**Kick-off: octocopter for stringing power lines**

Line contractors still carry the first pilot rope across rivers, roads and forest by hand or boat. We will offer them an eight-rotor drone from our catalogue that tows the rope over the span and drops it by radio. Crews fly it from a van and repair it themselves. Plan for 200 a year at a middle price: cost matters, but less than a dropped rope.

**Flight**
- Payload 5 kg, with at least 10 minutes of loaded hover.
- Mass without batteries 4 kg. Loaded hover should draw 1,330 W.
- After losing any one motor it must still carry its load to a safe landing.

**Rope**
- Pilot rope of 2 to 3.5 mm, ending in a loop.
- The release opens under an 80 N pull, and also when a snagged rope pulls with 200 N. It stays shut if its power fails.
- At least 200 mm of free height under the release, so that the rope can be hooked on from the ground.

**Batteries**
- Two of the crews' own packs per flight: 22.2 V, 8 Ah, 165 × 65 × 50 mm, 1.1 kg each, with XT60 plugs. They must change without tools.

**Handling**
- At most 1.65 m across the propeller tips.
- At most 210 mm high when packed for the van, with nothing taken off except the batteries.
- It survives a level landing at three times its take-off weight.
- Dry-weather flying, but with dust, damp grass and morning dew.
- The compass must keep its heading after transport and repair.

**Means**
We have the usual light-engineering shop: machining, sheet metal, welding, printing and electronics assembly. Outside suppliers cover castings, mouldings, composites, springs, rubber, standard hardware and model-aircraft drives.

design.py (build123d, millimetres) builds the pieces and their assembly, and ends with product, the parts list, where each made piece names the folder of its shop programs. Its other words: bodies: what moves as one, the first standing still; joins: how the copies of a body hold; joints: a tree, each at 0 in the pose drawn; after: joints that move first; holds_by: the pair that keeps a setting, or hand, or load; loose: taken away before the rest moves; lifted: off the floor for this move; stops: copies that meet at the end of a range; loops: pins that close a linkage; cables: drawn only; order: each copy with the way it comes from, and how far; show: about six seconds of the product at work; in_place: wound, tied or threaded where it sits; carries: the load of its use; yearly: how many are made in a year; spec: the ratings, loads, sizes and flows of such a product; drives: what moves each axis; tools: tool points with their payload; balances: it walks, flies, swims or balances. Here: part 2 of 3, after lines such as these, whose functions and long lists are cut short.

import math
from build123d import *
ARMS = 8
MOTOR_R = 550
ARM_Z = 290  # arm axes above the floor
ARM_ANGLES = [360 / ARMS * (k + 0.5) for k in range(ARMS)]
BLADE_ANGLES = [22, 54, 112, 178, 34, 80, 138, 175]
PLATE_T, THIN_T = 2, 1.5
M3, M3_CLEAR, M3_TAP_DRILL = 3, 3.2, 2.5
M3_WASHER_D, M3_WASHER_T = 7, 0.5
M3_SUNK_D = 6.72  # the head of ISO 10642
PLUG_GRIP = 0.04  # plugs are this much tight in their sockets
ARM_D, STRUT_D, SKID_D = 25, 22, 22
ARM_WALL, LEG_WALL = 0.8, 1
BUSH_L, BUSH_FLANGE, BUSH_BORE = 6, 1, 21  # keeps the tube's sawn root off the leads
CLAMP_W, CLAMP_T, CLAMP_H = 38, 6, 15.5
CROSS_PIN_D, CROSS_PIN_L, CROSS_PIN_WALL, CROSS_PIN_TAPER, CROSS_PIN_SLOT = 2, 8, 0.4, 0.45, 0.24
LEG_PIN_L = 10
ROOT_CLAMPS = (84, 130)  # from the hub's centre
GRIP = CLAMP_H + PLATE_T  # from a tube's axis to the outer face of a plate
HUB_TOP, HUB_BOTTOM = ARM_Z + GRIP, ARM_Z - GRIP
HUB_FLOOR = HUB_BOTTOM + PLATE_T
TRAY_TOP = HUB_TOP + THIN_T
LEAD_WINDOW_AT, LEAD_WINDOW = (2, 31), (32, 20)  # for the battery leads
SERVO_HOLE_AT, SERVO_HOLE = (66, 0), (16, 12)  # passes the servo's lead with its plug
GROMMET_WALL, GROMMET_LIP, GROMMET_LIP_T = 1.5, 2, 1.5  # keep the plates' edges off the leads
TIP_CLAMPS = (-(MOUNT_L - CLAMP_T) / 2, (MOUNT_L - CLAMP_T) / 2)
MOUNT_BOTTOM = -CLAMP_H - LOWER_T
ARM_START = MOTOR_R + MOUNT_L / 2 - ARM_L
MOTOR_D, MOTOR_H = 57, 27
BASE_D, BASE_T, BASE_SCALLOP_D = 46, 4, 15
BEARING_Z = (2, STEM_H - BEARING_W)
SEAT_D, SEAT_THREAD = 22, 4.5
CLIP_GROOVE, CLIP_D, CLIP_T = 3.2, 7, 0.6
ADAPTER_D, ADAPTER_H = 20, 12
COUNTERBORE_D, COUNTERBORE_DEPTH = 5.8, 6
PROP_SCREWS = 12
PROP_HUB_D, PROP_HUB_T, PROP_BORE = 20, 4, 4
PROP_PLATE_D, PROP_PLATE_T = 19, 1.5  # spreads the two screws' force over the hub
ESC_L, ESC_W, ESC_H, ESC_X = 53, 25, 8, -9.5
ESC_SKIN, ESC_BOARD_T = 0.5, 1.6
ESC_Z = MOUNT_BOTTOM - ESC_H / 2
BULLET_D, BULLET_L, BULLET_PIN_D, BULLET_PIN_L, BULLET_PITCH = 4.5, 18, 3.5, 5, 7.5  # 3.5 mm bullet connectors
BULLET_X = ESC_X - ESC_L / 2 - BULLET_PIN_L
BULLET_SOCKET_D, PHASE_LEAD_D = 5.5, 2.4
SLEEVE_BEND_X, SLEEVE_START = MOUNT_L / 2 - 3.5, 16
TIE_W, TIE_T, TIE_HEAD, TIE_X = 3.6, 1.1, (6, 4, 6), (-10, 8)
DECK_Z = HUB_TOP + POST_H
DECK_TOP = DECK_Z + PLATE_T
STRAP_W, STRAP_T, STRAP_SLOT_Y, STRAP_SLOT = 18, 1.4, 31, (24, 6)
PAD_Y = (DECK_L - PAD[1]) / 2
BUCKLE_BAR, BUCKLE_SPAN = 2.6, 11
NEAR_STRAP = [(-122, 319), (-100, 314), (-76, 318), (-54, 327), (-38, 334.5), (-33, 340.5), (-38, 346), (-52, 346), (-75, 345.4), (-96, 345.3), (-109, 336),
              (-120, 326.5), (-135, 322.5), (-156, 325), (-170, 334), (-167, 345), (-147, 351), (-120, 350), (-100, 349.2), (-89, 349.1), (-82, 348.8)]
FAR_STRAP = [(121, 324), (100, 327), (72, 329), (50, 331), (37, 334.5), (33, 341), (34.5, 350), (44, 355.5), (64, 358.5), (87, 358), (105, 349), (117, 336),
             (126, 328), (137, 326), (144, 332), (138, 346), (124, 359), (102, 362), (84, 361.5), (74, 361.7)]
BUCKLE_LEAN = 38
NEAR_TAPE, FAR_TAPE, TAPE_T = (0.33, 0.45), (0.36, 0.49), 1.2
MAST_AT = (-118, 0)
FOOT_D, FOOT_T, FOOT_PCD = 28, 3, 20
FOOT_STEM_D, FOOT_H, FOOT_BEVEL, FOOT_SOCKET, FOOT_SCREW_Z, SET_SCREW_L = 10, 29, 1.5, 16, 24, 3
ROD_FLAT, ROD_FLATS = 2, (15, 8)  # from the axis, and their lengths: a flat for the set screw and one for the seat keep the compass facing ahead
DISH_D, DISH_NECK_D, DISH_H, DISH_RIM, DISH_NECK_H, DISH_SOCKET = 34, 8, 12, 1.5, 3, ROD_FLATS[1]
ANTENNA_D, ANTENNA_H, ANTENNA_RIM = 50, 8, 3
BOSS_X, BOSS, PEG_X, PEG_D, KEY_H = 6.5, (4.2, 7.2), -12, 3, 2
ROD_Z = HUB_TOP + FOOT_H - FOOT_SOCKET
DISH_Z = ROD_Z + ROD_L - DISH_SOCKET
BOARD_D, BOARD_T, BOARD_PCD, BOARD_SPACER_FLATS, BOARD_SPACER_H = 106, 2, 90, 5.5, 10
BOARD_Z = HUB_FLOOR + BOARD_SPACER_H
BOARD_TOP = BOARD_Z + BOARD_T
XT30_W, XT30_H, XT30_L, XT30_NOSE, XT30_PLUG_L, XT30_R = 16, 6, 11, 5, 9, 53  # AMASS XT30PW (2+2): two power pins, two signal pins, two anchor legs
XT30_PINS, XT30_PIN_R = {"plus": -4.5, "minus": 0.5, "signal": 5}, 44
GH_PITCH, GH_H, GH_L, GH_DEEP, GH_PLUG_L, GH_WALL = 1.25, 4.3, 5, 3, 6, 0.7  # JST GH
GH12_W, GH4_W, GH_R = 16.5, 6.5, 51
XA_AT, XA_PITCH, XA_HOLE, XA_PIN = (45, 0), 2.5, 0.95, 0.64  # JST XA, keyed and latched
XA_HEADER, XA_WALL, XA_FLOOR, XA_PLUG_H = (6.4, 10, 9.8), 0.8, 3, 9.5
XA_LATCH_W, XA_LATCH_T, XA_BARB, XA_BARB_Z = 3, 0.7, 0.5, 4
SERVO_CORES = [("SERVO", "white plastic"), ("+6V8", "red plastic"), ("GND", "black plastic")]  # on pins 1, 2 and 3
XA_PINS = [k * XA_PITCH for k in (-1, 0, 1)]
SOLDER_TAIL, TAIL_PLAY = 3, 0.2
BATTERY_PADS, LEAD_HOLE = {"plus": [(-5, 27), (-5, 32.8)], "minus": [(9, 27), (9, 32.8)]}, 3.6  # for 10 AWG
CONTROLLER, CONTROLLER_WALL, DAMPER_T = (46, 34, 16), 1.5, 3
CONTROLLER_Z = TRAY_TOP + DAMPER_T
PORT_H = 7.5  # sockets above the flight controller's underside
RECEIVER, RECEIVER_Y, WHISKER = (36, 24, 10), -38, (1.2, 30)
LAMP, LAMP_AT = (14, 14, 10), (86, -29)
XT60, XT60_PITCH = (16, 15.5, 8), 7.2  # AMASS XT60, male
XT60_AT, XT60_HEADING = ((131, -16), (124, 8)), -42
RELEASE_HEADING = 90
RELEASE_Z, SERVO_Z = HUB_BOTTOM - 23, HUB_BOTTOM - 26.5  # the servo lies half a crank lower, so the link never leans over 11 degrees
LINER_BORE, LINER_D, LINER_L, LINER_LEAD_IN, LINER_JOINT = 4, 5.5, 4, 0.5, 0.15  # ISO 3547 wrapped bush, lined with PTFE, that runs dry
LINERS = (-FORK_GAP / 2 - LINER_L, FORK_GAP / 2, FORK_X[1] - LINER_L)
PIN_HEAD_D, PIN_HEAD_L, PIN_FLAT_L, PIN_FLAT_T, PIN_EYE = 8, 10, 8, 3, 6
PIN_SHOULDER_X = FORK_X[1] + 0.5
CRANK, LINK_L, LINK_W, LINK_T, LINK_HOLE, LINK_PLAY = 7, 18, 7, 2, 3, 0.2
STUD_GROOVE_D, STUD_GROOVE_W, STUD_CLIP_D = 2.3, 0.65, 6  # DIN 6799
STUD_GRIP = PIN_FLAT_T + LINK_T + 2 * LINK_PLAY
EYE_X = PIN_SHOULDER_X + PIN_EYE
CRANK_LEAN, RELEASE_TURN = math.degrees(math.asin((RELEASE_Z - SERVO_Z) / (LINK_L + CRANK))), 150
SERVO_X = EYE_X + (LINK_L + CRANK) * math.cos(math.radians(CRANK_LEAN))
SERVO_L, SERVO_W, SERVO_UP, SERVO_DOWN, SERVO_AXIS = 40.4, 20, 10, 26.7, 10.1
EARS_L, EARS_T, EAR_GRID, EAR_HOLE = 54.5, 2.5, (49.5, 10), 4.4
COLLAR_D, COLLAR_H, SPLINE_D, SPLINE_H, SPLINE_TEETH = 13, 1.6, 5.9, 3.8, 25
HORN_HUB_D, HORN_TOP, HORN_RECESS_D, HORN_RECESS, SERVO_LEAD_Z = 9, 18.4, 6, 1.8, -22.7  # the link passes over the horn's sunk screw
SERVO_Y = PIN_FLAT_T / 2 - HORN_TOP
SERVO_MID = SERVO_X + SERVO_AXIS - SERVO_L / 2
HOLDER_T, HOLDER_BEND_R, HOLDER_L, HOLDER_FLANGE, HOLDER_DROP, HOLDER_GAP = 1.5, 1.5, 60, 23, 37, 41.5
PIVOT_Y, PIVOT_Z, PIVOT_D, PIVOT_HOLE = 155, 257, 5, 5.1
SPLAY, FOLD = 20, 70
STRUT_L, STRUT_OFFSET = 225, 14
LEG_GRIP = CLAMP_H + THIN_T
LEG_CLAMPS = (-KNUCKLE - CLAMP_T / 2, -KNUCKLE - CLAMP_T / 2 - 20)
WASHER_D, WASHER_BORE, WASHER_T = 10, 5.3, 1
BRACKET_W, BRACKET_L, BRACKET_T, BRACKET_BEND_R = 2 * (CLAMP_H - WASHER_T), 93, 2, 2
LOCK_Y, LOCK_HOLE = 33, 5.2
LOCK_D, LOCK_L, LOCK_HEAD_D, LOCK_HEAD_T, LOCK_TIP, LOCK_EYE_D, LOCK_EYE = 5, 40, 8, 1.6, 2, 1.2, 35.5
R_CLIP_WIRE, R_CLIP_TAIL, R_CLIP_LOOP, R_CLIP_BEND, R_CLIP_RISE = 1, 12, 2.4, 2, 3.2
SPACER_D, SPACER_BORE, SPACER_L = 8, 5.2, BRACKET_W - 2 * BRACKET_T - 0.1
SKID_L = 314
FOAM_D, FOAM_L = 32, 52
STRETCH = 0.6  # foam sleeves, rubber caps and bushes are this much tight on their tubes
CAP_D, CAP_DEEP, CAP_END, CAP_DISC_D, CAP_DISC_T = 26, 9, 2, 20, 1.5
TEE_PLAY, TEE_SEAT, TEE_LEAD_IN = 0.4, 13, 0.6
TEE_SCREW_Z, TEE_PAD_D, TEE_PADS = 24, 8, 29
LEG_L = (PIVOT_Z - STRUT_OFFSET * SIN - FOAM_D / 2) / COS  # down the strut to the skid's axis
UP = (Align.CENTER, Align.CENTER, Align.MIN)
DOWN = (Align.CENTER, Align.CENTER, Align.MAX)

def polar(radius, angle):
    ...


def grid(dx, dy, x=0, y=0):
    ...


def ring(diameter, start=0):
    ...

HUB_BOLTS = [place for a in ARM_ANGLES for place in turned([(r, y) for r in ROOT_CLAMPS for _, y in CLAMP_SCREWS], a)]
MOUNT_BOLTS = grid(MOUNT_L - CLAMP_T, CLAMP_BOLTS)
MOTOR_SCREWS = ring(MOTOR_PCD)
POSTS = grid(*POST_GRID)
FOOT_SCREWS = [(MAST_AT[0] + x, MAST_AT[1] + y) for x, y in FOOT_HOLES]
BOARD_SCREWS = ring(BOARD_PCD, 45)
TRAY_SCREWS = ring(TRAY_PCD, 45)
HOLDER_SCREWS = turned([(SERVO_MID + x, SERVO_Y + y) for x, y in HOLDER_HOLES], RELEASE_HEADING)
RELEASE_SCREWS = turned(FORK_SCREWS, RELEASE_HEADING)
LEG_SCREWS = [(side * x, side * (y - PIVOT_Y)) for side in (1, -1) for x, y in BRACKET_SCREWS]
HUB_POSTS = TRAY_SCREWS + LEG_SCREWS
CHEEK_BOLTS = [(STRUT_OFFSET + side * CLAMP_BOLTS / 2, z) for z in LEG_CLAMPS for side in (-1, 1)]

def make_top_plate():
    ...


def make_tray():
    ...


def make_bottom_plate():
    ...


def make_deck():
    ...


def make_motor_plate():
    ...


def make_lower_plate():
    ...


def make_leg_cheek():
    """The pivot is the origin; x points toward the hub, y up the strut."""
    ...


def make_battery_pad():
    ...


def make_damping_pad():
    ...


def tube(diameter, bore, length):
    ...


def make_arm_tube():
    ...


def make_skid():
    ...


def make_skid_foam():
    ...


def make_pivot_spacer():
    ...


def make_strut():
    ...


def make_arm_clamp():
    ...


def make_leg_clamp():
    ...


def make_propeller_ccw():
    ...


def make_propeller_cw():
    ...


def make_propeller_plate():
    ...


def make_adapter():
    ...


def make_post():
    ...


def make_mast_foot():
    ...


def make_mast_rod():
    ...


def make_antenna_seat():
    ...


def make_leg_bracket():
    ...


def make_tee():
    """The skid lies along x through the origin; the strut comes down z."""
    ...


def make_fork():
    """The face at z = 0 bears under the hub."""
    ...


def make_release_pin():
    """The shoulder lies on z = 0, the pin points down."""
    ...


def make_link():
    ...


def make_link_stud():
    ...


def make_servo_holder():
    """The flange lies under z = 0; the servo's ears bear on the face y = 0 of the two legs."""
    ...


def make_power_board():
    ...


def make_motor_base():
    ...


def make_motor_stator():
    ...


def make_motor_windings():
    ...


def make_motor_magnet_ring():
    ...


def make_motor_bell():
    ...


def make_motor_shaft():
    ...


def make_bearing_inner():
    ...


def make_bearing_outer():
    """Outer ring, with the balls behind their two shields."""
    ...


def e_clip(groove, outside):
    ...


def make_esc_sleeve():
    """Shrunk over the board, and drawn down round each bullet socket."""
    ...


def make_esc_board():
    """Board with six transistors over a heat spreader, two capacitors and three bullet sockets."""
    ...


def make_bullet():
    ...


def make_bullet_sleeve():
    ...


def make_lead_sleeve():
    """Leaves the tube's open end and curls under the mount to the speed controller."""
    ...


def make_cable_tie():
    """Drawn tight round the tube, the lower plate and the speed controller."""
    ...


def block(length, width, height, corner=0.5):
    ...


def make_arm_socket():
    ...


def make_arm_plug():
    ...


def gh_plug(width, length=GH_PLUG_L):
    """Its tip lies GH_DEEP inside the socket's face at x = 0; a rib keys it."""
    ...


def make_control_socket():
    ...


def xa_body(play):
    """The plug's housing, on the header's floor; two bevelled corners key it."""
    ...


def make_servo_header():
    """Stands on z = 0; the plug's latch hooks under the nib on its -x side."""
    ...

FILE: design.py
def make_servo_plug():
    body, top, wall = xa_body(0), XA_FLOOR + XA_PLUG_H, -XA_HEADER[0] / 2
    inner = wall - XA_BARB - TAIL_PLAY / 2
    with BuildPart() as plug:
        add(body)
        with BuildSketch(Plane.XZ):
            Polygon((0, top), (inner - XA_LATCH_T, top), (inner - XA_LATCH_T, XA_BARB_Z - 2), (inner, XA_BARB_Z - 2), (inner + XA_BARB, XA_BARB_Z),
                    (inner, XA_BARB_Z), (inner, top - 1), (0, top - 1), align=None)
        extrude(amount=XA_LATCH_W / 2, both=True)
        with Locations(*[(0, y, XA_FLOOR) for y in XA_PINS]):
            Box(XA_PIN, XA_PIN, XA_HEADER[2] - XA_FLOOR, align=UP, mode=Mode.SUBTRACT)
    return plug.part


def make_battery_plug():
    """The leads enter at x = 0; the open mouth with its two pins looks along +x."""
    length, width, height = XT60
    with BuildPart() as plug:
        with BuildSketch(Plane.YZ) as section:
            Rectangle(width, height)
            chamfer(section.vertices().group_by(Axis.X)[0], 2.2)
        extrude(amount=length)
        with BuildSketch(Plane.YZ.offset(length)):
            offset(section.sketch_local, -0.9)
        extrude(amount=-length / 2, mode=Mode.SUBTRACT)
        with Locations(*[Location((0, side * XT60_PITCH / 2, 0), (0, 90, 0)) for side in (-1, 1)]):
            Cylinder(BULLET_PIN_D / 2, length - 1, align=UP)
    return plug.part


# ---------------------------------------------------------------- bought: avionics
# sockets on the flight controller's sides: control loom, antenna, receiver, status lamp
PORTS = [Location((-CONTROLLER[0] / 2, -4, PORT_H), (0, 0, 180)), Location((-CONTROLLER[0] / 2, 10, PORT_H), (0, 0, 180)),
         Location((CONTROLLER[0] / 2, -10, PORT_H)), Location((CONTROLLER[0] / 2, 2, PORT_H))]
RECEIVER_PORT = Location((RECEIVER[0] / 2, RECEIVER[1] / 6, RECEIVER[2] - 3))


def make_controller_case():
    mouths = [gh_plug(GH12_W - PLUG_GRIP)] + 3 * [gh_plug(GH4_W - PLUG_GRIP)]
    with BuildPart() as case:
        with BuildSketch():
            RectangleRounded(*CONTROLLER[:2], 2)
        extrude(amount=CONTROLLER[2])
        chamfer(case.edges().group_by(Axis.Z)[-1], 1)
        with Locations((0, 0, CONTROLLER_WALL)):
            Box(CONTROLLER[0] - 2 * GH_L, CONTROLLER[1] - 2 * GH_L, CONTROLLER[2] - 2 * CONTROLLER_WALL, align=UP, mode=Mode.SUBTRACT)
        with Locations((0, 0, CONTROLLER[2])):
            Hole(0.75, 2 * CONTROLLER_WALL)  # the barometer breathes here
        for port, mouth in zip(PORTS, mouths):
            with Locations(port):
                add(mouth, mode=Mode.SUBTRACT)
    return case.part


def make_controller_board():
    """Processor, inertial sensor and barometer."""
    with BuildPart() as board:
        with Locations((0, 0, PORT_H - 3)):
            Box(CONTROLLER[0] - 2 * GH_L, CONTROLLER[1] - 2 * GH_L, ESC_BOARD_T, align=DOWN)
            with Locations((-8, 0)):
                Box(14, 14, 1.4, align=UP)
            with Locations((8, 5), (8, -5)):
                Box(5, 5, 1, align=UP)
    return board.part


def make_receiver():
    mouth = gh_plug(GH4_W - PLUG_GRIP)
    with BuildPart() as receiver:
        with BuildSketch():
            RectangleRounded(*RECEIVER[:2], 2)
        extrude(amount=RECEIVER[2])
        with Locations((0, -RECEIVER[1] / 4, RECEIVER[2] / 2)):
            Cylinder(WHISKER[0] / 2, RECEIVER[0] + 2 * WHISKER[1], rotation=(0, 90, 0))  # its two aerials
        with Locations(RECEIVER_PORT):
            add(mouth, mode=Mode.SUBTRACT)
    return receiver.part


def make_status_lamp():
    return block(*LAMP, 1.5)


def make_antenna():
    with BuildPart() as antenna:
        with BuildSketch(Plane.XZ):
            with BuildLine():
                Polyline((0, ANTENNA_H), (0, 0), (DISH_D / 2 + 4, 0), (ANTENNA_D / 2, ANTENNA_RIM - 1), (ANTENNA_D / 2, ANTENNA_RIM))
                TangentArc((0, ANTENNA_H), (ANTENNA_D / 2, ANTENNA_RIM), tangent=(1, 0))
            make_face()
        revolve(axis=Axis.Z)
        with BuildSketch():
            with Locations((BOSS_X, 0)):
                RectangleRounded(*BOSS, 1)
            with Locations((PEG_X, 0)):
                Circle(PEG_D / 2)
        extrude(amount=-KEY_H)
    return antenna.part


# ---------------------------------------------------------------- bought: battery straps
def band(points, inner, outer, share=(0, 1)):
    """Webbing along a curve in the y-z plane, between two distances from it."""
    curve = Edge.make_spline([Vector(*p) for p in points])
    count = round(70 * (share[1] - share[0]))
    steps = [share[0] + (share[1] - share[0]) * k / count for k in range(count + 1)]
    sides = [[curve @ u + (curve % u).cross(Vector(0, 0, away)) for u in steps] for away in (inner, outer)]
    with BuildPart() as webbing:
        with BuildSketch(Plane.YZ):
            with BuildLine():
                Spline(*sides[0])
                Line(sides[0][-1], sides[1][-1])
                Spline(*sides[1])
                Line(sides[0][0], sides[1][0])
            make_face()
        extrude(amount=STRAP_W / 2, both=True)
    return webbing.part


def make_buckle():
    """The bar that the strap is sewn to lies along x through the origin."""
    with BuildPart() as buckle:
        with BuildSketch(Plane.XZ):
            with Locations((0, BUCKLE_SPAN / 2)):
                RectangleRounded(STRAP_W + 1 + 2 * BUCKLE_BAR, BUCKLE_SPAN + BUCKLE_BAR, BUCKLE_BAR)
                Rectangle(STRAP_W + 1, BUCKLE_SPAN - BUCKLE_BAR, mode=Mode.SUBTRACT)
        extrude(amount=BUCKLE_BAR / 2, both=True)
    return buckle.part


def buckle_place(points):
    return Location((0, *points[0]), (-math.copysign(BUCKLE_LEAN, points[0][0]), 0, 0))


def strap(points):
    webbing, buckle = band(points, -STRAP_T / 2, STRAP_T / 2), make_buckle()
    with BuildPart() as sewn:
        add(webbing)
        with Locations(buckle_place(points)):
            add(buckle, mode=Mode.SUBTRACT)
    return sewn.part


def hook_tape(points, share):
    upward = -math.copysign(1, points[0][0])
    return band(points, upward * STRAP_T / 2, upward * (STRAP_T / 2 + TAPE_T), share)


# ---------------------------------------------------------------- bought: servo, about its output
def make_servo_case():
    middle = SERVO_AXIS - SERVO_L / 2
    with BuildPart() as case:
        with BuildSketch(Plane.XY.offset(-SERVO_DOWN)):
            with Locations((middle, 0)):
                RectangleRounded(SERVO_L, SERVO_W, 1)
        extrude(amount=SERVO_DOWN + SERVO_UP)
        with BuildSketch():
            with Locations((middle, 0)):
                RectangleRounded(EARS_L, SERVO_W, 1.6)
            with Locations(*grid(*EAR_GRID, middle)):
                Circle(EAR_HOLE / 2, mode=Mode.SUBTRACT)
        extrude(amount=EARS_T)
        Cylinder(COLLAR_D / 2, SERVO_UP + COLLAR_H, align=UP)
        with Locations((0, 0, SERVO_UP + COLLAR_H)):
            Hole(SPLINE_D / 2 + 0.05, 6)
    return case.part


def spline_shaft(height):
    with BuildPart() as shaft:
        with BuildSketch(Plane.XY.offset(SERVO_UP + COLLAR_H)):
            Polygon(*[polar(SPLINE_D / 2 - 0.3 * (k % 2), 180 * k / SPLINE_TEETH) for k in range(2 * SPLINE_TEETH)], align=None)
        extrude(amount=height)
    return shaft.part


def make_servo_output():
    teeth = spline_shaft(SPLINE_H)
    with BuildPart() as output:
        with Locations((0, 0, SERVO_UP + COLLAR_H)):
            Cylinder(SPLINE_D / 2, 6, align=DOWN)
        add(teeth)
        with Locations((0, 0, SERVO_UP + COLLAR_H + SPLINE_H)):
            Hole(M3 / 2, 6)
    return output.part


def make_servo_horn():
    teeth = spline_shaft(SPLINE_H)
    with BuildPart() as horn:
        with Locations((0, 0, HORN_TOP)):
            Cylinder(HORN_HUB_D / 2, HORN_TOP - SERVO_UP - COLLAR_H - 0.5, align=DOWN)
        with BuildSketch(Plane.XY.offset(HORN_TOP)):
            with Locations((CRANK / 2, 0)):
                SlotCenterToCenter(CRANK, LINK_W)
        extrude(amount=-PIN_FLAT_T)
        add(teeth, mode=Mode.SUBTRACT)
        with Locations((0, 0, HORN_TOP)):
            CounterBoreHole(M3_CLEAR / 2, HORN_RECESS_D / 2, HORN_RECESS)
        with Locations((CRANK, 0)):
            Hole(LINK_HOLE / 2)
    return horn.part


# ---------------------------------------------------------------- bought: fasteners and caps
def make_skid_cap():
    with BuildPart() as cap:
        with Locations((0, 0, CAP_END)):
            Cylinder(CAP_D / 2, CAP_DEEP + CAP_END, align=DOWN)
        fillet(cap.edges().sort_by(Axis.Z)[-1], 1.5)
        Cylinder(CAP_DISC_D / 2, CAP_END + CAP_DISC_T, align=UP)
        fillet(cap.edges().sort_by(Axis.Z)[-1], 0.8)
        Cylinder((SKID_D - STRETCH) / 2, CAP_DEEP, align=DOWN, mode=Mode.SUBTRACT)
    return cap.part


def grommet(length, width, panel):
    """For an oval hole of that size in a plate whose middle lies on z = 0."""
    with BuildSketch() as hole:
        SlotOverall(length, width)
    with BuildPart() as rubber:
        with BuildSketch():
            offset(hole.sketch, GROMMET_LIP)
            offset(hole.sketch, -GROMMET_WALL, mode=Mode.SUBTRACT)
        extrude(amount=panel / 2 + GROMMET_LIP_T, both=True)
        with BuildSketch():
            Circle(length)
            add(hole.sketch, mode=Mode.SUBTRACT)
        extrude(amount=panel / 2, both=True, mode=Mode.SUBTRACT)
    return rubber.part


def make_arm_bush():
    with BuildPart() as bush:
        Cylinder(ARM_D / 2, BUSH_FLANGE, align=DOWN)
        Cylinder((ARM_D + STRETCH) / 2 - ARM_WALL, BUSH_L, align=UP)
        Hole(BUSH_BORE / 2)
    return bush.part


def cross_pin(length):
    """One end lies on z = 0, the pin points down."""
    with BuildPart() as pin:
        Cylinder(CROSS_PIN_D / 2, length, align=DOWN)
        chamfer(pin.edges().filter_by(GeomType.CIRCLE), CROSS_PIN_TAPER, CROSS_PIN_WALL / 2, reference=pin.faces().filter_by(GeomType.CYLINDER)[0])
        Hole(CROSS_PIN_D / 2 - CROSS_PIN_WALL)
        Box(CROSS_PIN_D, CROSS_PIN_SLOT, length, align=(Align.MIN, Align.CENTER, Align.MAX), mode=Mode.SUBTRACT)
    return pin.part


def make_pin_bush():
    with BuildPart() as bush:
        Cylinder(LINER_D / 2, LINER_L, align=UP)
        chamfer(bush.edges().filter_by(GeomType.CIRCLE), LINER_LEAD_IN, LINER_LEAD_IN * math.tan(math.radians(20)), reference=bush.faces().filter_by(GeomType.CYLINDER)[0])
        Hole(LINER_BORE / 2)
        Box(LINER_D, LINER_JOINT, LINER_L, align=(Align.MAX, Align.CENTER, Align.MIN), mode=Mode.SUBTRACT)
    return bush.part


def make_lock_pin():
    """The head's underside lies on z = 0, the pin points down, its cross hole runs along x."""
    with BuildPart() as pin:
        Cylinder(LOCK_D / 2, LOCK_L, align=DOWN)
        tip = pin.faces().sort_by(Axis.Z)[0]
        chamfer(tip.edges(), 0.4 * LOCK_TIP, LOCK_TIP, reference=tip)
        Cylinder(LOCK_HEAD_D / 2, LOCK_HEAD_T, align=UP)
        chamfer(pin.edges().sort_by(Axis.Z)[-1], 1)
        with Locations(Plane.YZ.shift_origin((0, 0, -LOCK_EYE))):
            Hole(LOCK_EYE_D / 2)
    return pin.part


def make_lock_clip():
    """The straight leg lies along x in the pin's cross hole; the other is sprung over the pin."""
    grip = (LOCK_D + R_CLIP_WIRE) / 2 - 0.1
    rise = math.asin(R_CLIP_RISE / (grip + R_CLIP_BEND))
    x, y = grip * math.cos(rise), grip * math.sin(rise)
    waist = Vector(-x, y) * (1 + R_CLIP_BEND / grip)  # the centre of the bend behind the pin
    loop = Vector(waist.X - math.sqrt((R_CLIP_BEND + R_CLIP_LOOP) ** 2 - (waist.Y - R_CLIP_LOOP) ** 2), R_CLIP_LOOP)
    with BuildPart() as clip:
        with BuildLine() as wire:
            leg = Line((R_CLIP_TAIL, 0), (loop.X, 0))
            for end in (loop + (waist - loop).normalized() * R_CLIP_LOOP, (-x, y), (x, y), Vector(-waist.X, waist.Y) + Vector(polar(R_CLIP_BEND, -40))):
                leg = TangentArc(leg @ 1, end, tangent=leg % 1)
        with BuildSketch(Plane.YZ.offset(R_CLIP_TAIL)):
            Circle(R_CLIP_WIRE / 2)
        sweep(path=wire.line)
    return clip.part


def screw(d, length, head_d, head_h, key, domed=False):
    with BuildPart() as fastener:
        if domed:
            with BuildSketch(Plane.XZ):
                with BuildLine():
                    Polyline((0.4 * d, head_h), (0, head_h), (0, 0), (head_d / 2, 0), (head_d / 2, 0.25))
                    RadiusArc((0.4 * d, head_h), (head_d / 2, 0.25), d)
                make_face()
            revolve(axis=Axis.Z)
        else:
            Cylinder(head_d / 2, head_h, align=UP)
            chamfer(fastener.edges().sort_by(Axis.Z)[-1], 0.1 * d)
        Cylinder(d / 2, length, align=DOWN)
        with BuildSketch(Plane.XY.offset(head_h)):
            RegularPolygon(key / 2, 6, major_radius=False)
        extrude(amount=-0.55 * head_h, mode=Mode.SUBTRACT)
    return fastener.part


def button_screw(length):
    return screw(M3, length, 5.7, 1.65, 2, domed=True)


def cap_screw(length):
    return screw(M3, length, 5.5, 3, 2.5)


def sunk_screw(length):
    """ISO 10642; the head's top lies on z = 0."""
    with BuildPart() as fastener:
        Cylinder(M3 / 2, length, align=DOWN)
        Cone(M3 / 2, M3_SUNK_D / 2, (M3_SUNK_D - M3) / 2, align=DOWN)
        with BuildSketch():
            RegularPolygon(1, 6, major_radius=False)
        extrude(amount=-1.3, mode=Mode.SUBTRACT)
    return fastener.part


def make_set_screw():
    with BuildPart() as grub:
        Cylinder(M3 / 2, SET_SCREW_L, align=DOWN)
        chamfer(grub.edges().sort_by(Axis.Z)[0], 0.35)
        with BuildSketch():
            RegularPolygon(0.75, 6, major_radius=False)
        extrude(amount=-1.2, mode=Mode.SUBTRACT)
    return grub.part


def make_board_spacer():
    with BuildPart() as standoff:
        Cylinder(0.59 * BOARD_SPACER_FLATS, BOARD_SPACER_H, align=UP)
        chamfer(standoff.edges().filter_by(GeomType.CIRCLE), 0.08 * BOARD_SPACER_FLATS)  # turned ends, which cut the hexagon's corners
        with BuildSketch():
            RegularPolygon(BOARD_SPACER_FLATS / 2, 6, major_radius=False, rotation=30)
        extrude(amount=BOARD_SPACER_H, mode=Mode.INTERSECT)
        with Locations((0, 0, 0), (0, 0, BOARD_SPACER_H / 2)):
            Cylinder(M3 / 2, BOARD_SPACER_H / 2, align=UP, mode=Mode.SUBTRACT)
    return standoff.part


def lock_nut(d, flats, hex_h, height):
    with BuildPart() as nut:
        with BuildSketch():
            RegularPolygon(flats / 2, 6, major_radius=False)
        extrude(amount=hex_h)
        Cylinder(0.47 * flats, height, align=UP)
        chamfer(nut.edges().sort_by(Axis.Z)[-1], 0.4)
        Hole(d / 2)
    return nut.part


# ---------------------------------------------------------------- places
FLIP = Rot(180, 0, 0)
ALONG_X, ALONG_Y = Rot(0, 90, 0), Rot(-90, 0, 0)  # turn a piece's z that way
ARM = [Pos(0, 0, ARM_Z) * Rot(0, 0, a) for a in ARM_ANGLES]
TIP = [arm * Pos(MOTOR_R, 0, 0) for arm in ARM]
STATOR = [tip * Pos(0, 0, GRIP) for tip in TIP]
ROTOR = [stator * Rot(0, 0, blades - a) for stator, blades, a in zip(STATOR, BLADE_ANGLES, ARM_ANGLES)]
ADAPTER = [rotor * Pos(0, 0, MOTOR_H) for rotor in ROTOR]
PROP = [adapter * Pos(0, 0, ADAPTER_H) for adapter in ADAPTER]
XT30 = [Rot(0, 0, a) * Pos(XT30_R, 0, BOARD_TOP + XT30_H / 2) for a in ARM_ANGLES]
HINGE = [Rot(0, 0, a) * Pos(0, -PIVOT_Y, PIVOT_Z) for a in (0, 180)]
LEG = [hinge * Rot(-SPLAY, 0, 0) for hinge in HINGE]
CHEEK = [leg * Plane.YZ.location for leg in LEG]
TEE = [leg * Pos(0, STRUT_OFFSET, -LEG_L) for leg in LEG]
LOCK = [hinge * Plane((LEG_GRIP, LOCK_Y, 0), x_dir=(0, -1, 0), z_dir=(1, 0, 0)).location for hinge in HINGE]
ROOT_CLAMP = [arm * Pos(r, 0, 0) for arm in ARM for r in ROOT_CLAMPS]
MOUNT_CLAMP = [tip * Pos(x, 0, 0) for tip in TIP for x in TIP_CLAMPS]
LEG_CLAMP = [leg * Pos(0, STRUT_OFFSET, z) * ALONG_X for leg in LEG for z in LEG_CLAMPS]
CROSS_PIN = Pos(0, CLAMP_W / 2, 0) * ALONG_Y
BULLETS = [tip * Pos(BULLET_X, k * BULLET_PITCH, ESC_Z) * ALONG_X for tip in TIP for k in (-1, 0, 1)]
RELEASE = Rot(0, 0, RELEASE_HEADING)
SERVO = RELEASE * Plane((SERVO_X, SERVO_Y, SERVO_Z), x_dir=(1, 0, 0), z_dir=(0, 1, 0)).location
HORN = SERVO * Rot(0, 0, 180 + CRANK_LEAN)
EARS = [SERVO * Pos(x, y) for x, y in grid(*EAR_GRID, SERVO_MID - SERVO_X)]
STUDS = [RELEASE * Pos(EYE_X, -PIN_FLAT_T / 2, RELEASE_Z) * ALONG_Y * Pos(*polar(reach, CRANK_LEAN)) for reach in (0, LINK_L)]
SERVO_SOCKET = Pos(*XA_AT, BOARD_TOP) * Rot(0, 0, 180)
CONTROL_SOCKET = Location((-GH_R, 0, BOARD_TOP + GH_H / 2), (0, 0, 180))
CONTROLLER_PORTS = [Pos(0, 0, CONTROLLER_Z) * port for port in PORTS]
RECEIVER_SOCKET = Pos(0, RECEIVER_Y, TRAY_TOP) * RECEIVER_PORT
BATTERY_PLUGS = [Location((*XT60_AT[0], HUB_TOP + XT60[2] / 2), (0, 0, XT60_HEADING)),
                 Location((*XT60_AT[1], HUB_TOP + XT60[1] / 2), (0, 0, XT60_HEADING)) * Rot(90, 0, 0)]

if __name__ == "__main__":
    arm_tube, bush, arm_clamp, arm_pin, leg_pin = make_arm_tube(), make_arm_bush(), make_arm_clamp(), cross_pin(CROSS_PIN_L), cross_pin(LEG_PIN_L)
    motor_plate, lower_plate, prop_plate = make_motor_plate(), make_lower_plate(), make_propeller_plate()
    base, stator, windings, magnets, bell, shaft = make_motor_base(), make_motor_stator(), make_motor_windings(), make_motor_magnet_ring(), make_motor_bell(), make_motor_shaft()
    inner_ring, outer_ring, shaft_clip = make_bearing_inner(), make_bearing_outer(), e_clip(CLIP_GROOVE, CLIP_D)
    adapter, prop_cw, prop_ccw = make_adapter(), make_propeller_cw(), make_propeller_ccw()
    esc_sleeve, esc_board, lead_sleeve, tie = make_esc_sleeve(), make_esc_board(), make_lead_sleeve(), make_cable_tie()
    bullet, bullet_sleeve = make_bullet(), make_bullet_sleeve()
    arm_socket, arm_plug, control_plug, signal_plug, battery_plug = make_arm_socket(), make_arm_plug(), gh_plug(GH12_W), gh_plug(GH4_W), make_battery_plug()
    post, pad, buckle, board_spacer = make_post(), make_battery_pad(), make_buckle(), make_board_spacer()
    bracket, spacer, cheek, leg_clamp, strut, tee = make_leg_bracket(), make_pivot_spacer(), make_leg_cheek(), make_leg_clamp(), make_strut(), make_tee()
    skid, foam, cap, lock_pin, lock_clip = make_skid(), make_skid_foam(), make_skid_cap(), make_lock_pin(), make_lock_clip()
    stud, stud_clip, pin_bush = make_link_stud(), e_clip(STUD_GROOVE_D, STUD_CLIP_D), make_pin_bush()
    washer, m3_washer = tube(WASHER_D, WASHER_BORE, WASHER_T), tube(M3_WASHER_D, M3_CLEAR, M3_WASHER_T)
    m3x6, m3x8, m3x10, m3x12, m3x35 = (button_screw(length) for length in (6, 8, 10, 12, 35))
    cap_m3x8, cap_m3x10, sunk_m3x8, pivot_bolt = cap_screw(8), cap_screw(10), sunk_screw(8), screw(PIVOT_D, 45, 9.5, 2.75, 3, domed=True)
    nut, pivot_nut = lock_nut(M3, 5.5, 2.4, 4), lock_nut(PIVOT_D, 8, 4.7, 6.2)

    assembly = Compound(children=[
        Pos(0, 0, HUB_BOTTOM) * make_bottom_plate(),  # Bottom plate-1
        Pos(0, 0, HUB_TOP - PLATE_T) * make_top_plate(),  # Top plate-1
        Pos(*SERVO_HOLE_AT, HUB_BOTTOM + PLATE_T / 2) * Rot(0, 0, 90) * grommet(*SERVO_HOLE, PLATE_T),  # Servo grommet-1
        *[Pos(x, y, HUB_FLOOR) * post for x, y in HUB_POSTS],  # Hub post
        *[Pos(x, y, HUB_BOTTOM) * FLIP * m3x8 for x, y in TRAY_SCREWS],  # Lower hub screw
        *[Pos(x, y, HUB_TOP) * m3x8 for x, y in LEG_SCREWS],  # Upper hub screw
        Pos(0, 0, HUB_TOP) * make_tray(),  # Tray-1
        *[Pos(x, y, TRAY_TOP) * m3x10 for x, y in TRAY_SCREWS],  # Tray screw
        Pos(*LEAD_WINDOW_AT, TRAY_TOP - THIN_T / 2) * grommet(*LEAD_WINDOW, THIN_T),  # Lead grommet-1
        *[Pos(x, y, ARM_Z) * Rot(turn, 0, 0) * Pos(0, 0, GRIP) * m3x8 for turn in (180, 0) for x, y in HUB_BOLTS],  # Hub bolt
        *[arm * Pos(ARM_START, 0, 0) * ALONG_X * arm_tube for arm in ARM],  # Arm tube
        *[arm * Pos(ARM_START, 0, 0) * ALONG_X * bush for arm in ARM],  # Arm bush
        *[place * arm_clamp for place in ROOT_CLAMP],  # Root clamp
        *[place * arm_clamp for place in MOUNT_CLAMP],  # Mount clamp
        *[place * CROSS_PIN * arm_pin for place in ROOT_CLAMP],  # Root clamp pin
        *[place * CROSS_PIN * arm_pin for place in MOUNT_CLAMP],  # Mount clamp pin
        *[tip * Pos(0, 0, CLAMP_H) * motor_plate for tip in TIP],  # Motor plate
        *[tip * Pos(0, 0, MOUNT_BOTTOM) * lower_plate for tip in TIP],  # Lower plate
        *[tip * Pos(x, y, z) * Rot(turn, 0, 0) * m3x8 for tip in TIP for z, turn in ((MOUNT_BOTTOM, 180), (GRIP, 0)) for x, y in MOUNT_BOLTS],  # Mount bolt
        *[tip * Pos(x, y, CLAMP_H) * FLIP * m3x6 for tip in TIP for x, y in MOTOR_SCREWS],  # Motor screw
        *[place * base for place in STATOR],  # Motor base
        *[place * stator for place in STATOR],  # Motor stator
        *[place * windings for place in STATOR],  # Motor windings
        *[place * Pos(0, 0, z) * outer_ring for place in STATOR for z in BEARING_Z],  # Motor bearing outer ring
        *[place * Pos(0, 0, z) * inner_ring for place in ROTOR for z in BEARING_Z],  # Motor bearing inner ring
        *[place * shaft for place in ROTOR],  # Motor shaft
        *[place * Pos(0, 0, BEARING_Z[0] - CLIP_T) * shaft_clip for place in ROTOR],  # Motor shaft clip
        *[place * magnets for place in ROTOR],  # Motor magnet ring
        *[place * bell for place in ROTOR],  # Motor bell
        *[place * adapter for place in ADAPTER[0::2]],  # Black adapter
        *[place * adapter for place in ADAPTER[1::2]],  # Red adapter
        *[place * Pos(0, side * PROP_SCREWS / 2, -COUNTERBORE_DEPTH) * cap_m3x10 for place in PROP for side in (-1, 1)],  # Adapter screw
        *[place * prop_cw for place in PROP[0::2]],  # Propeller CW
        *[place * prop_ccw for place in PROP[1::2]],  # Propeller CCW
        *[place * Pos(0, 0, PROP_HUB_T) * prop_plate for place in PROP],  # Propeller plate
        *[place * Pos(side * PROP_SCREWS / 2, 0, PROP_HUB_T + PROP_PLATE_T) * m3x12 for place in PROP for side in (-1, 1)],  # Propeller screw
        *[tip * Pos(ESC_X, 0, ESC_Z) * esc_sleeve for tip in TIP],  # Speed controller sleeve
        *[tip * Pos(ESC_X, 0, ESC_Z) * esc_board for tip in TIP],  # Speed controller board
        *[place * bullet for place in BULLETS],  # Bullet plug
        *[place * bullet_sleeve for place in BULLETS],  # Bullet sleeve
        *[tip * lead_sleeve for tip in TIP],  # Lead sleeve
        *[tip * Pos(x, 0, 0) * tie for tip in TIP for x in TIE_X],  # Cable tie
        Pos(0, 0, BOARD_Z) * make_power_board(),  # Power board-1
        *[Pos(x, y, HUB_FLOOR) * board_spacer for x, y in BOARD_SCREWS],  # Board spacer
        *[Pos(x, y, z) * Rot(turn, 0, 0) * m3x6 for z, turn in ((HUB_BOTTOM, 180), (BOARD_TOP, 0)) for x, y in BOARD_SCREWS],  # Board screw
        *[place * arm_socket for place in XT30],  # Arm socket
        *[place * arm_plug for place in XT30],  # Arm plug
        CONTROL_SOCKET * make_control_socket(),  # Control socket-1
        *[place * control_plug for place in (CONTROL_SOCKET, CONTROLLER_PORTS[0])],  # Control plug
        *[place * signal_plug for place in (*CONTROLLER_PORTS[1:], RECEIVER_SOCKET)],  # Signal plug
        SERVO_SOCKET * make_servo_header(),  # Servo header-1
        SERVO_SOCKET * make_servo_plug(),  # Servo plug-1
        *[place * battery_plug for place in BATTERY_PLUGS],  # Battery plug
        Pos(0, 0, TRAY_TOP) * make_damping_pad(),  # Damping pad-1
        Pos(0, 0, CONTROLLER_Z) * make_controller_case(),  # Flight controller case-1
        Pos(0, 0, CONTROLLER_Z) * make_controller_board(),  # Flight controller board-1
        Pos(0, RECEIVER_Y, TRAY_TOP) * make_receiver(),  # Receiver-1
        Pos(*LAMP_AT, HUB_TOP) * make_status_lamp(),  # Status lamp-1
        *[Pos(x, y, HUB_TOP) * post for x, y in POSTS],  # Deck post
        *[Pos(x, y, HUB_TOP - PLATE_T) * FLIP * sunk_m3x8 for x, y in POSTS],  # Post screw
        Pos(0, 0, DECK_Z) * make_deck(),  # Deck-1
        *[Pos(x, y, DECK_TOP) * sunk_m3x8 for x, y in POSTS],  # Deck screw
        *[Pos(0, side * PAD_Y, DECK_TOP) * pad for side in (-1, 1)],  # Battery pad
        Pos(0, 0, 0) * strap(NEAR_STRAP),  # Near strap-1
        Pos(0, 0, 0) * hook_tape(NEAR_STRAP, NEAR_TAPE),  # Near hook tape-1
        Pos(0, 0, 0) * strap(FAR_STRAP),  # Far strap-1
        Pos(0, 0, 0) * hook_tape(FAR_STRAP, FAR_TAPE),  # Far hook tape-1
        *[buckle_place(points) * buckle for points in (NEAR_STRAP, FAR_STRAP)],  # Buckle
        Pos(*MAST_AT, HUB_TOP) * make_mast_foot(),  # Mast foot-1
        *[Pos(x, y, HUB_TOP + FOOT_T) * m3x10 for x, y in FOOT_SCREWS],  # Foot screw
        *[Pos(x, y, HUB_TOP - PLATE_T) * FLIP * nut for x, y in FOOT_SCREWS],  # Foot nut
        Pos(*MAST_AT, ROD_Z) * make_mast_rod(),  # Mast rod-1
        Pos(MAST_AT[0] - ROD_FLAT - SET_SCREW_L, MAST_AT[1], HUB_TOP + FOOT_SCREW_Z) * Rot(0, -90, 0) * make_set_screw(),  # Mast set screw-1
        Pos(*MAST_AT, DISH_Z) * make_antenna_seat(),  # Antenna seat-1
        Pos(*MAST_AT, DISH_Z + DISH_H) * make_antenna(),  # Antenna-1

        RELEASE * Pos(0, 0, HUB_BOTTOM) * make_fork(),  # Fork-1
        *[RELEASE * Pos(x, 0, RELEASE_Z) * ALONG_X * pin_bush for x in LINERS],  # Pin bush
        *[Pos(x, y, HUB_FLOOR) * m3x6 for x, y in RELEASE_SCREWS],  # Fork screw
        RELEASE * Pos(SERVO_MID, SERVO_Y, HUB_BOTTOM) * make_servo_holder(),  # Servo holder-1
        *[Pos(x, y, HUB_FLOOR) * m3x8 for x, y in HOLDER_SCREWS],  # Holder screw
        *[Pos(x, y, HUB_BOTTOM - HOLDER_T) * FLIP * nut for x, y in HOLDER_SCREWS],  # Holder nut
        SERVO * make_servo_case(),  # Servo case-1
        HORN * make_servo_output(),  # Servo output-1
        HORN * make_servo_horn(),  # Servo horn-1
        SERVO * Pos(0, 0, HORN_TOP - HORN_RECESS) * m3x6,  # Horn screw-1
        *[ear * Pos(0, 0, EARS_T) * m3_washer for ear in EARS],  # Servo washer
        *[ear * Pos(0, 0, EARS_T + M3_WASHER_T) * m3x10 for ear in EARS],  # Servo screw
        *[ear * Pos(0, 0, -HOLDER_T) * FLIP * Rot(0, 0, 30) * nut for ear in EARS],  # Servo nut
        RELEASE * Pos(PIN_SHOULDER_X, 0, RELEASE_Z) * ALONG_X * make_release_pin(),  # Release pin-1
        STUDS[0] * Pos(0, 0, PIN_FLAT_T + LINK_PLAY) * Rot(0, 0, CRANK_LEAN) * make_link(),  # Link-1
        *[place * stud for place in STUDS],  # Link stud
        *[place * Pos(0, 0, STUD_GRIP) * Rot(0, 0, -90) * stud_clip for place in STUDS],  # Stud clip
        *[hinge * bracket for hinge in HINGE],  # Leg bracket
        *[Pos(x, y, HUB_BOTTOM - BRACKET_T) * FLIP * m3x10 for x, y in LEG_SCREWS],  # Bracket screw
        *[hinge * Pos(-SPACER_L / 2, 0, 0) * ALONG_X * spacer for hinge in HINGE],  # Pivot spacer
        *[place * Pos(0, 0, z) * washer for place in CHEEK for z in (-CLAMP_H, CLAMP_H - WASHER_T)],  # Friction washer
        *[place * Pos(0, 0, z) * washer for place in CHEEK for z in (-LEG_GRIP - WASHER_T, LEG_GRIP)],  # Pivot washer
        *[place * Pos(0, 0, LEG_GRIP + WASHER_T) * pivot_bolt for place in CHEEK],  # Pivot bolt
        *[place * Pos(0, 0, -LEG_GRIP - WASHER_T) * FLIP * pivot_nut for place in CHEEK],  # Pivot nut
        *[place * lock_pin for place in LOCK],  # Lock pin
        *[place * Pos(0, 0, -LOCK_EYE) * lock_clip for place in LOCK],  # Lock clip
        *[place * Pos(0, 0, z) * cheek for place in CHEEK for z in (-LEG_GRIP, CLAMP_H)],  # Leg cheek
        *[place * leg_clamp for place in LEG_CLAMP],  # Leg clamp
        *[place * CROSS_PIN * leg_pin for place in LEG_CLAMP],  # Leg clamp pin
        *[place * Pos(y, z) * Rot(turn, 0, 0) * Pos(0, 0, LEG_GRIP) * cap_m3x8 for place in CHEEK for turn in (180, 0) for y, z in CHEEK_BOLTS],  # Leg bolt
        *[place * Pos(0, 0, TEE_SEAT) * strut for place in TEE],  # Strut
        *[place * tee for place in TEE],  # Tee
        *[place * Pos(0, y, TEE_SCREW_Z) * ALONG_Y * m3_washer for place in TEE for y in (-TEE_PADS / 2 - M3_WASHER_T, TEE_PADS / 2)],  # Tee washer
        *[place * Pos(0, -TEE_PADS / 2 - M3_WASHER_T, TEE_SCREW_Z) * Rot(90, 0, 0) * m3x35 for place in TEE],  # Tee screw
        *[place * Pos(0, TEE_PADS / 2 + M3_WASHER_T, TEE_SCREW_Z) * ALONG_Y * nut for place in TEE],  # Tee nut
        *[place * ALONG_X * Pos(0, 0, -SKID_L / 2) * skid for place in TEE],  # Skid
        *[place * Rot(0, turn, 0) * Pos(0, 0, SKID_L / 2 - CAP_DEEP - FOAM_L) * foam for place in TEE for turn in (-90, 90)],  # Skid foam
        *[place * Rot(0, turn, 0) * Pos(0, 0, SKID_L / 2) * cap for place in TEE for turn in (-90, 90)],  # Skid cap
    ])


# ---------------------------------------------------------------- product
def copies(piece, group=0, each=1):
    """The names of a piece's copies in one arm or leg (counted from 0), or its first ones."""
    return [f"{piece}-{group * each + k + 1}" for k in range(each)]


def point(place, x=0, y=0, z=0):
    return [round(v, 3) for v in (place * Pos(x, y, z)).position]


def way(place, x=0, y=0, z=0):
    return [round(v, 4) for v in ((place * Pos(x, y, z)).position - place.position).normalized()]


WORLD = Location()
ABOVE, BELOW = [0, 0, 1], [0, 0, -1]


def put(names, direction=None, travel=60):
    return {"put": names, "from": direction, "travel": travel} if direction else {"put": names}


def cable(d, finish, place, *stations):
    return {"d": d, "finish": finish, "through": [["frame", point(place, *at), way(place, *heading)] for at, heading in stations]}


def tapped(places, z0, z1):
    return [{"male": False, "d": M3, "pitch": 0.5, "from": [x, y, z0], "to": [x, y, z1]} for x, y in places]


def made(folder, material, finish, **more):
    return {"folder": folder, "material": material, "finish": finish, **more}


def unit(name, material, finish, grams, **more):
    return {"bought": name, "material": material, "finish": finish, "grams": grams, **more}


def rotor_parts(k):
    return [*copies("Motor bell", k), *copies("Motor magnet ring", k), *copies("Motor shaft", k), *copies("Motor shaft clip", k), *copies("Motor bearing inner ring", k, 2)]


def stator_parts(k):
    return [*copies("Motor base", k), *copies("Motor stator", k), *copies("Motor windings", k), *copies("Motor bearing outer ring", k, 2)]


def adapter_of(k):
    return copies(("Black adapter", "Red adapter")[k % 2], k // 2)


def propeller_of(k):
    return copies(("Propeller CW", "Propeller CCW")[k % 2], k // 2)


def leg_parts(k):
    counts = {"Leg cheek": 2, "Leg clamp": 2, "Leg clamp pin": 2, "Leg bolt": 8, "Strut": 1, "Tee": 1, "Tee screw": 1, "Tee nut": 1, "Skid": 1,
              "Skid foam": 2, "Skid cap": 2, "Tee washer": 2, "Friction washer": 2, "Pivot washer": 2, "Pivot bolt": 1, "Pivot nut": 1}
    return [name for piece, each in counts.items() for name in copies(piece, k, each)]


def arm_steps(k):
    return [
        {"group": f"motor {k + 1}", "steps": [put(copies("Motor plate", k)), put(stator_parts(k) + rotor_parts(k), ABOVE), put(copies("Motor screw", k, 4), BELOW, 20)]},
        {"group": f"arm {k + 1}", "steps": [
            put(copies("Arm tube", k)), put(copies("Root clamp", k, 2), way(TIP[k], x=-1), 80), put(copies("Mount clamp", k, 2), way(TIP[k], x=1), 80),
            put(copies("Root clamp pin", k, 2) + copies("Mount clamp pin", k, 2), way(TIP[k], y=1), 20), put(copies("Arm bush", k), way(TIP[k], x=-1), 20),
            put(copies("Lower plate", k), BELOW), put(copies("Mount bolt", 2 * k, 4), BELOW, 20),
            put(copies("Speed controller sleeve", k) + copies("Speed controller board", k), BELOW),
            {"put": copies("Lead sleeve", k), "in_place": "threaded"}, {"put": copies("Cable tie", k, 2), "in_place": "tied"},
            put([f"@motor {k + 1}"], ABOVE), put(copies("Mount bolt", 2 * k + 1, 4), ABOVE, 40),
            {"put": copies("Bullet plug", k, 3) + copies("Bullet sleeve", k, 3), "path": [[10 * v for v in way(TIP[k], x=-1)], [0, 0, -30]]}]},
        put([f"@arm {k + 1}"], ABOVE, 100), put(copies("Hub bolt", k, 4), BELOW, 40)]


def leg_steps(k):
    left, right, down = way(LEG[k], x=-1), way(LEG[k], x=1), way(LEG[k], z=-1)
    ends = lambda piece, travel: [put([name], side, travel) for name, side in zip(copies(piece, k, 2), (left, right))]
    return [
        {"group": f"skid {k + 1}", "steps": [put(copies("Tee", k)), put(copies("Skid", k), right, SKID_L), *ends("Skid foam", 80), *ends("Skid cap", 30)]},
        {"group": f"leg {k + 1}", "steps": [
            put(copies("Strut", k)), put(copies("Leg clamp", k, 2), way(LEG[k], z=1)), put(copies("Leg clamp pin", k, 2), way(LEG[k], y=1), 20),
            *ends("Leg cheek", 40), put(copies("Leg bolt", 2 * k, 4), left), put(copies("Leg bolt", 2 * k + 1, 4), right), put([f"@skid {k + 1}"], down),
            *[put([name], way(LEG[k], y=side)) for name, side in zip(copies("Tee washer", k, 2), (-1, 1))],
            put(copies("Tee screw", k), way(LEG[k], y=-1)), put(copies("Tee nut", k), way(LEG[k], y=1))]},
        put(copies("Pivot spacer", k), BELOW), put([f"@leg {k + 1}"], down, 80), put(copies("Friction washer", k, 2), way(HINGE[k], y=-1), 40),
        *ends("Pivot washer", 30), put(copies("Pivot bolt", k), right), put(copies("Pivot nut", k), left),
        put(copies("Lock pin", k), right), put(copies("Lock clip", k), way(LOCK[k], x=-1), R_CLIP_TAIL + LOCK_D)]


def arm_cables(k):
    """Supply pair and signal pair inside the tube; three phase leads round it."""
    start, height = XT30_R + XT30_PLUG_L - MOTOR_R, BOARD_TOP + XT30_H / 2 - ARM_Z
    out, back, down = (1, 0, 0), (-1, 0, 0), (0, 0, -1)
    leads = [cable(d, finish, TIP[k], ((start, XT30_PINS[pin], height), out), ((start + 80, lane, 0), out), ((SLEEVE_BEND_X, lane, 0), out),
                   ((SLEEVE_BEND_X - ESC_Z / 2, lane, ESC_Z / 2), down), ((SLEEVE_BEND_X, lane, ESC_Z), back), ((ESC_X + ESC_L / 2, lane, ESC_Z), back))
             for pin, d, finish, lane in (("plus", 3.2, "red plastic", -3.4), ("minus", 3.2, "black rubber", 0.2), ("signal", 2, "white plastic", 3.6))]
    for n, side, bow in ((-1, -16, 14), (0, 15, 19), (1, 17, 14)):
        rear = BULLET_X - BULLET_L
        leads.append(cable(PHASE_LEAD_D, "black rubber", TIP[k], ((-BASE_D / 2, 3 * n, GRIP + BASE_T / 2), back), ((rear + 8, side * 0.55, GRIP - 1), (-1, side / 40, -0.3)),
                           ((rear - bow, side, -5), down), ((rear, n * BULLET_PITCH, ESC_Z), out)))
    return leads


def battery_cables():
    leads = []
    for k, plug in enumerate(BATTERY_PLUGS):
        for pole, finish, side, height in (("plus", "red plastic", 1, 21), ("minus", "black rubber", -1, 13)):
            x, y = BATTERY_PADS[pole][k]
            leads.append(cable(5, finish, WORLD, ((x, y, BOARD_TOP), ABOVE), ((x, y, HUB_TOP - 4), ABOVE), ((30, y + 4, HUB_TOP + height), (1, 0.15, 0)),
                               ((72, y + 2, HUB_TOP + height - 4), (1, -0.3, -0.1)), (point(plug, 0, side * XT60_PITCH / 2), way(plug, x=1))))
    return leads


def leaving(port, across=0):
    return point(port, GH_PLUG_L - GH_DEEP, across), way(port, x=1)


def entering(port, across=0):
    return point(port, GH_PLUG_L - GH_DEEP, -across), way(port, x=-1)


def receiver_leads():
    """Return, supply and signal, side by side."""
    return [cable(1, finish, WORLD, leaving(RECEIVER_SOCKET, k * GH_PITCH), entering(CONTROLLER_PORTS[2], k * GH_PITCH))
            for k, finish in zip((-1, 0, 1), ("black plastic", "red plastic", "white plastic"))]


def servo_leads():
    """Round the servo's far side, up through the grommet, and down into the plug, each core to its own pin."""
    leads = []
    for (_, finish), pin in zip(SERVO_CORES, XA_PINS):
        lane, top = -pin / 2, XA_FLOOR + XA_PLUG_H
        leads.append(cable(1.2, finish, WORLD, (point(SERVO, SERVO_AXIS, lane, SERVO_LEAD_Z), way(SERVO, x=1)),
                           (point(SERVO, SERVO_AXIS, lane, SERVO_LEAD_Z - 12), way(SERVO, x=-1)), ((60, 18, SERVO_Z + 4 - lane), (0.3, -1, 0.2)),
                           ((SERVO_HOLE_AT[0], SERVO_HOLE_AT[1] + lane, HUB_BOTTOM - 2), ABOVE), ((SERVO_HOLE_AT[0] - 2, SERVO_HOLE_AT[1] + lane, BOARD_TOP + top - 4), (-0.2, 0, 1)),
                           (point(SERVO_SOCKET, 0, pin, top), BELOW)))
    return leads


MOTOR = "brushless outrunner motor 5010, 360 KV, 6S, 30 A, shaft 4"
ESC = "brushless speed controller 40 A, 6S, opto, 3.5 mm bullet sockets"
SERVO_UNIT = "digital metal-gear servo, 40 x 20 case, 6.8 V, 2 N m, 180 deg"
AUTOPILOT = "octocopter flight controller 5 V 1.5 W with gyros, accelerometers and barometer"
STRAP = "hook-and-loop battery strap 18 x 360 with buckle"
PROPELLER = "carbon propeller 15 x 5.5, {}, balanced, 9,000 rpm"
BULLET = "bullet plug 3.5 mm, gold-plated, 40 A, with heat-shrink sleeve"
SPRING_PIN = "slotted spring pin ISO 8752 2 x {}, stainless"
ALLOY, STRONG, SHEET, BLACK = "aluminium 6061-T6", "aluminium 7075-T6", "aluminium 5052-H32", "black anodised"
ALL_ARMS, BOTH = range(ARMS), range(2)

product = {
    "name": "V8 line-stringing octocopter",
    "yearly": 200,
    "pieces": {
        "Bottom plate": made("bottom_plate", STRONG, BLACK),
        "Top plate": made("top_plate", STRONG, BLACK),
        "Tray": made("tray", ALLOY, BLACK),
        "Deck": made("deck", ALLOY, BLACK),
        "Motor plate": made("motor_plate", ALLOY, BLACK),
        "Lower plate": made("lower_plate", ALLOY, BLACK),
        "Leg cheek": made("leg_cheek", STRONG, BLACK),
        "Arm tube": made("arm_tube", ALLOY, "#5f626a anodised"),
        "Strut": made("strut", ALLOY, BLACK),
        "Skid": made("skid", ALLOY, BLACK),
        "Root clamp": made("arm_clamp", ALLOY, BLACK),
        "Mount clamp": made("arm_clamp", ALLOY, BLACK),
        "Leg clamp": made("leg_clamp", ALLOY, BLACK),
        "Propeller plate": made("propeller_plate", SHEET, BLACK),
        "Black adapter": made("adapter", ALLOY, BLACK, threads=tapped(ring(PROP_SCREWS)[0::2], 0, ADAPTER_H)),
        "Red adapter": made("adapter", ALLOY, "#c0202a anodised", threads=tapped(ring(PROP_SCREWS)[0::2], 0, ADAPTER_H)),
        "Deck post": made("post", ALLOY, "#77797d anodised"),
        "Hub post": made("post", ALLOY, BLACK),
        "Battery pad": made("battery_pad", "foam", "black foam"),
        "Damping pad": made("damping_pad", "foam", "black foam"),
        "Mast foot": made("mast_foot", ALLOY, BLACK),
        "Mast rod": made("mast_rod", "stainless steel 303", "blackened steel"),
        "Antenna seat": made("antenna_seat", "PA12", "black plastic"),
        "Leg bracket": made("leg_bracket", SHEET, BLACK),
        "Pivot spacer": made("pivot_spacer", ALLOY, "aluminium"),
        "Tee": made("tee", "PA12", "#6c6c70 plastic"),
        "Skid foam": made("skid_foam", "foam", "#262626 foam"),
        "Fork": made("fork", ALLOY, BLACK),
        "Release pin": made("release_pin", "stainless steel 303", "stainless steel"),
        "Link": made("link", "stainless steel 304", "stainless steel"),
        "Link stud": made("link_stud", "brass C360", "brass"),
        "Servo holder": made("servo_holder", SHEET, BLACK),
        "Power board": made("power_board", "FR4", "black plastic"),
        "Propeller CW": unit(PROPELLER.format("clockwise"), "carbon fibre", "#4a4d55 plastic", 25),
        "Propeller CCW": unit(PROPELLER.format("anticlockwise"), "carbon fibre", "#4a4d55 plastic", 25),
        "Motor base": unit(MOTOR, "aluminium 7075", BLACK, 18, threads=tapped(MOTOR_SCREWS, 0, BASE_T)),
        "Motor stator": unit(MOTOR, "silicon steel", "dark grey paint", 48),
        "Motor windings": unit(MOTOR, "copper", "copper", 30),
        "Motor bearing outer ring": unit(MOTOR, "bearing steel", "steel", 0.7),
        "Motor bearing inner ring": unit(MOTOR, "bearing steel", "steel", 0.3),
        "Motor shaft": unit(MOTOR, "stainless steel 420", "steel", 3),
        "Motor shaft clip": unit(MOTOR, "spring steel", "blackened steel", 0.1),
        "Motor magnet ring": unit(MOTOR, "steel with neodymium magnets", "black paint", 45),
        "Motor bell": unit(MOTOR, "aluminium 7075", BLACK, 14, threads=tapped(ring(PROP_SCREWS), MOTOR_H, MOTOR_H - SEAT_THREAD)),
        "Speed controller sleeve": unit(ESC, "polyolefin", "black plastic", 2),
        "Speed controller board": unit(ESC, "FR4", "black plastic", 24),
        "Bullet plug": unit(BULLET, "brass", "gold", 0.8),
        "Bullet sleeve": unit(BULLET, "polyolefin", "#e8c050 plastic", 0.15),
        "Lead sleeve": unit("silicone glass-fibre cable sleeving 10 mm", "silicone", "white plastic", 1.2),
        "Cable tie": unit("cable tie 3.6 x 200, nylon, 180 N", "pa66", "black plastic", 0.7, flexible=True),
        "Arm socket": unit("XT30PW (2+2) board socket, 15 A, 30 A peak", "PA6", "yellow plastic", 2),
        "Arm plug": unit("XT30 (2+2) cable plug, 15 A, 30 A peak", "PA6", "yellow plastic", 1.5),
        "Control socket": unit("JST GH 12-way board socket", "PA6", "white plastic", 0.4),
        "Control plug": unit("JST GH 12-way cable plug", "PA6", "white plastic", 0.3),
        "Signal plug": unit("JST GH 4-way cable plug", "PA6", "white plastic", 0.1),
        "Servo header": unit("JST XA 3-way board header, 3 A", "PA6", "white plastic", 0.5),
        "Servo plug": unit("JST XA 3-way cable plug with latch, 3 A", "PA6", "white plastic", 0.4),
        "Battery plug": unit("XT60 cable plug, male, 60 A, 120 A burst", "PA6", "#e8b03a plastic", 3.5),
        "Flight controller case": unit(AUTOPILOT, "ABS", "black plastic", 17),
        "Flight controller board": unit(AUTOPILOT, "FR4", "green plastic", 10),
        "Receiver": unit("radio control receiver 2.4 GHz, S.BUS, 5 V 0.4 W", "ABS", "black plastic", 12),
        "Status lamp": unit("flight controller status LED module 5 V 0.5 W", "PC", "white plastic", 4),
        "Antenna": unit("GNSS receiver and compass module 5 V 0.4 W", "ABS", "#f2efe8 plastic", 27),
        "Near strap": unit(STRAP, "fabric", "#2a6fdc fabric", 5),
        "Far strap": unit(STRAP, "fabric", "#2a6fdc fabric", 5),
        "Near hook tape": unit(STRAP, "fabric", "#333333 fabric", 0.5),
        "Far hook tape": unit(STRAP, "fabric", "#333333 fabric", 0.5),
        "Buckle": unit(STRAP, "acetal (POM)", "black plastic", 0.7),
        "Servo case": unit(SERVO_UNIT, "PA6-GF30", "black plastic", 57),
        "Servo output": unit(SERVO_UNIT, "brass", "brass", 2, threads=tapped([(0, 0)], SERVO_UP + COLLAR_H + SPLINE_H, SERVO_UP + COLLAR_H + SPLINE_H - 6)),
        "Servo horn": unit("aluminium servo horn, 25 teeth, single arm", "aluminium 6061", BLACK, 1.2),
        "Pin bush": unit("wrapped composite bush 4 x 5.5 x 4", "mild steel strip with sintered bronze and PTFE lining", "tin-plated steel", 0.34),
        "Lock pin": unit("clevis pin ISO2341 B 5 x 40, 1.2 mm cross hole, black zinc-plated", "free-cutting steel", "blackened steel", 6.7),
        "Lock clip": unit("R-clip 1 mm, for 4 to 6 mm pin, stainless A2", "stainless spring steel", "stainless steel", 0.3, flexible=True),
        **{f"{name} clamp pin": unit(SPRING_PIN.format(length), "stainless spring steel", "stainless steel", grams, flexible=True)
           for name, length, grams in (("Root", CROSS_PIN_L, 0.12), ("Mount", CROSS_PIN_L, 0.12), ("Leg", LEG_PIN_L, 0.15))},
        "Skid cap": unit("tube end cap over tube dia. 22", "rubber", "black rubber", 3),
        "Lead grommet": unit("oval rubber grommet for a 32 x 20 hole in a 1.5 mm panel", "rubber", "black rubber", 1.5),
        "Servo grommet": unit("oval rubber grommet for a 16 x 12 hole in a 2 mm panel", "rubber", "black rubber", 0.7),
        "Arm bush": unit("open rubber bush for tube 25 x 0.8", "rubber", "black rubber", 0.9),
        "Board spacer": unit("hexagon standoff M3 x 10, female-female, 5.5 across flats, brass", "brass", "brass", 1.76,
                             threads=[thread for end in (0, BOARD_SPACER_H) for thread in tapped([(0, 0)], end, BOARD_SPACER_H / 2)]),
        "Friction washer": {"bought": "NYLON M5"},
        "Pivot washer": {"bought": "ISO7089 M5"},
        "Servo washer": {"bought": "ISO7089 M3"},
        "Tee washer": {"bought": "ISO7089 M3"},
        "Stud clip": {"bought": "DIN6799 2.3"},
        "Mast set screw": {"bought": "ISO4026 M3x3"},
        "Adapter screw": {"bought": "ISO4762 M3x10"},
        "Leg bolt": {"bought": "ISO4762 M3x8", "finish": "stainless steel"},
        **{name: {"bought": "ISO10642 M3x8", "finish": "stainless steel"} for name in ("Post screw", "Deck screw")},
        "Pivot bolt": {"bought": "ISO7380 M5x45", "finish": "stainless steel"},
        "Pivot nut": {"bought": "ISO7040 M5"},
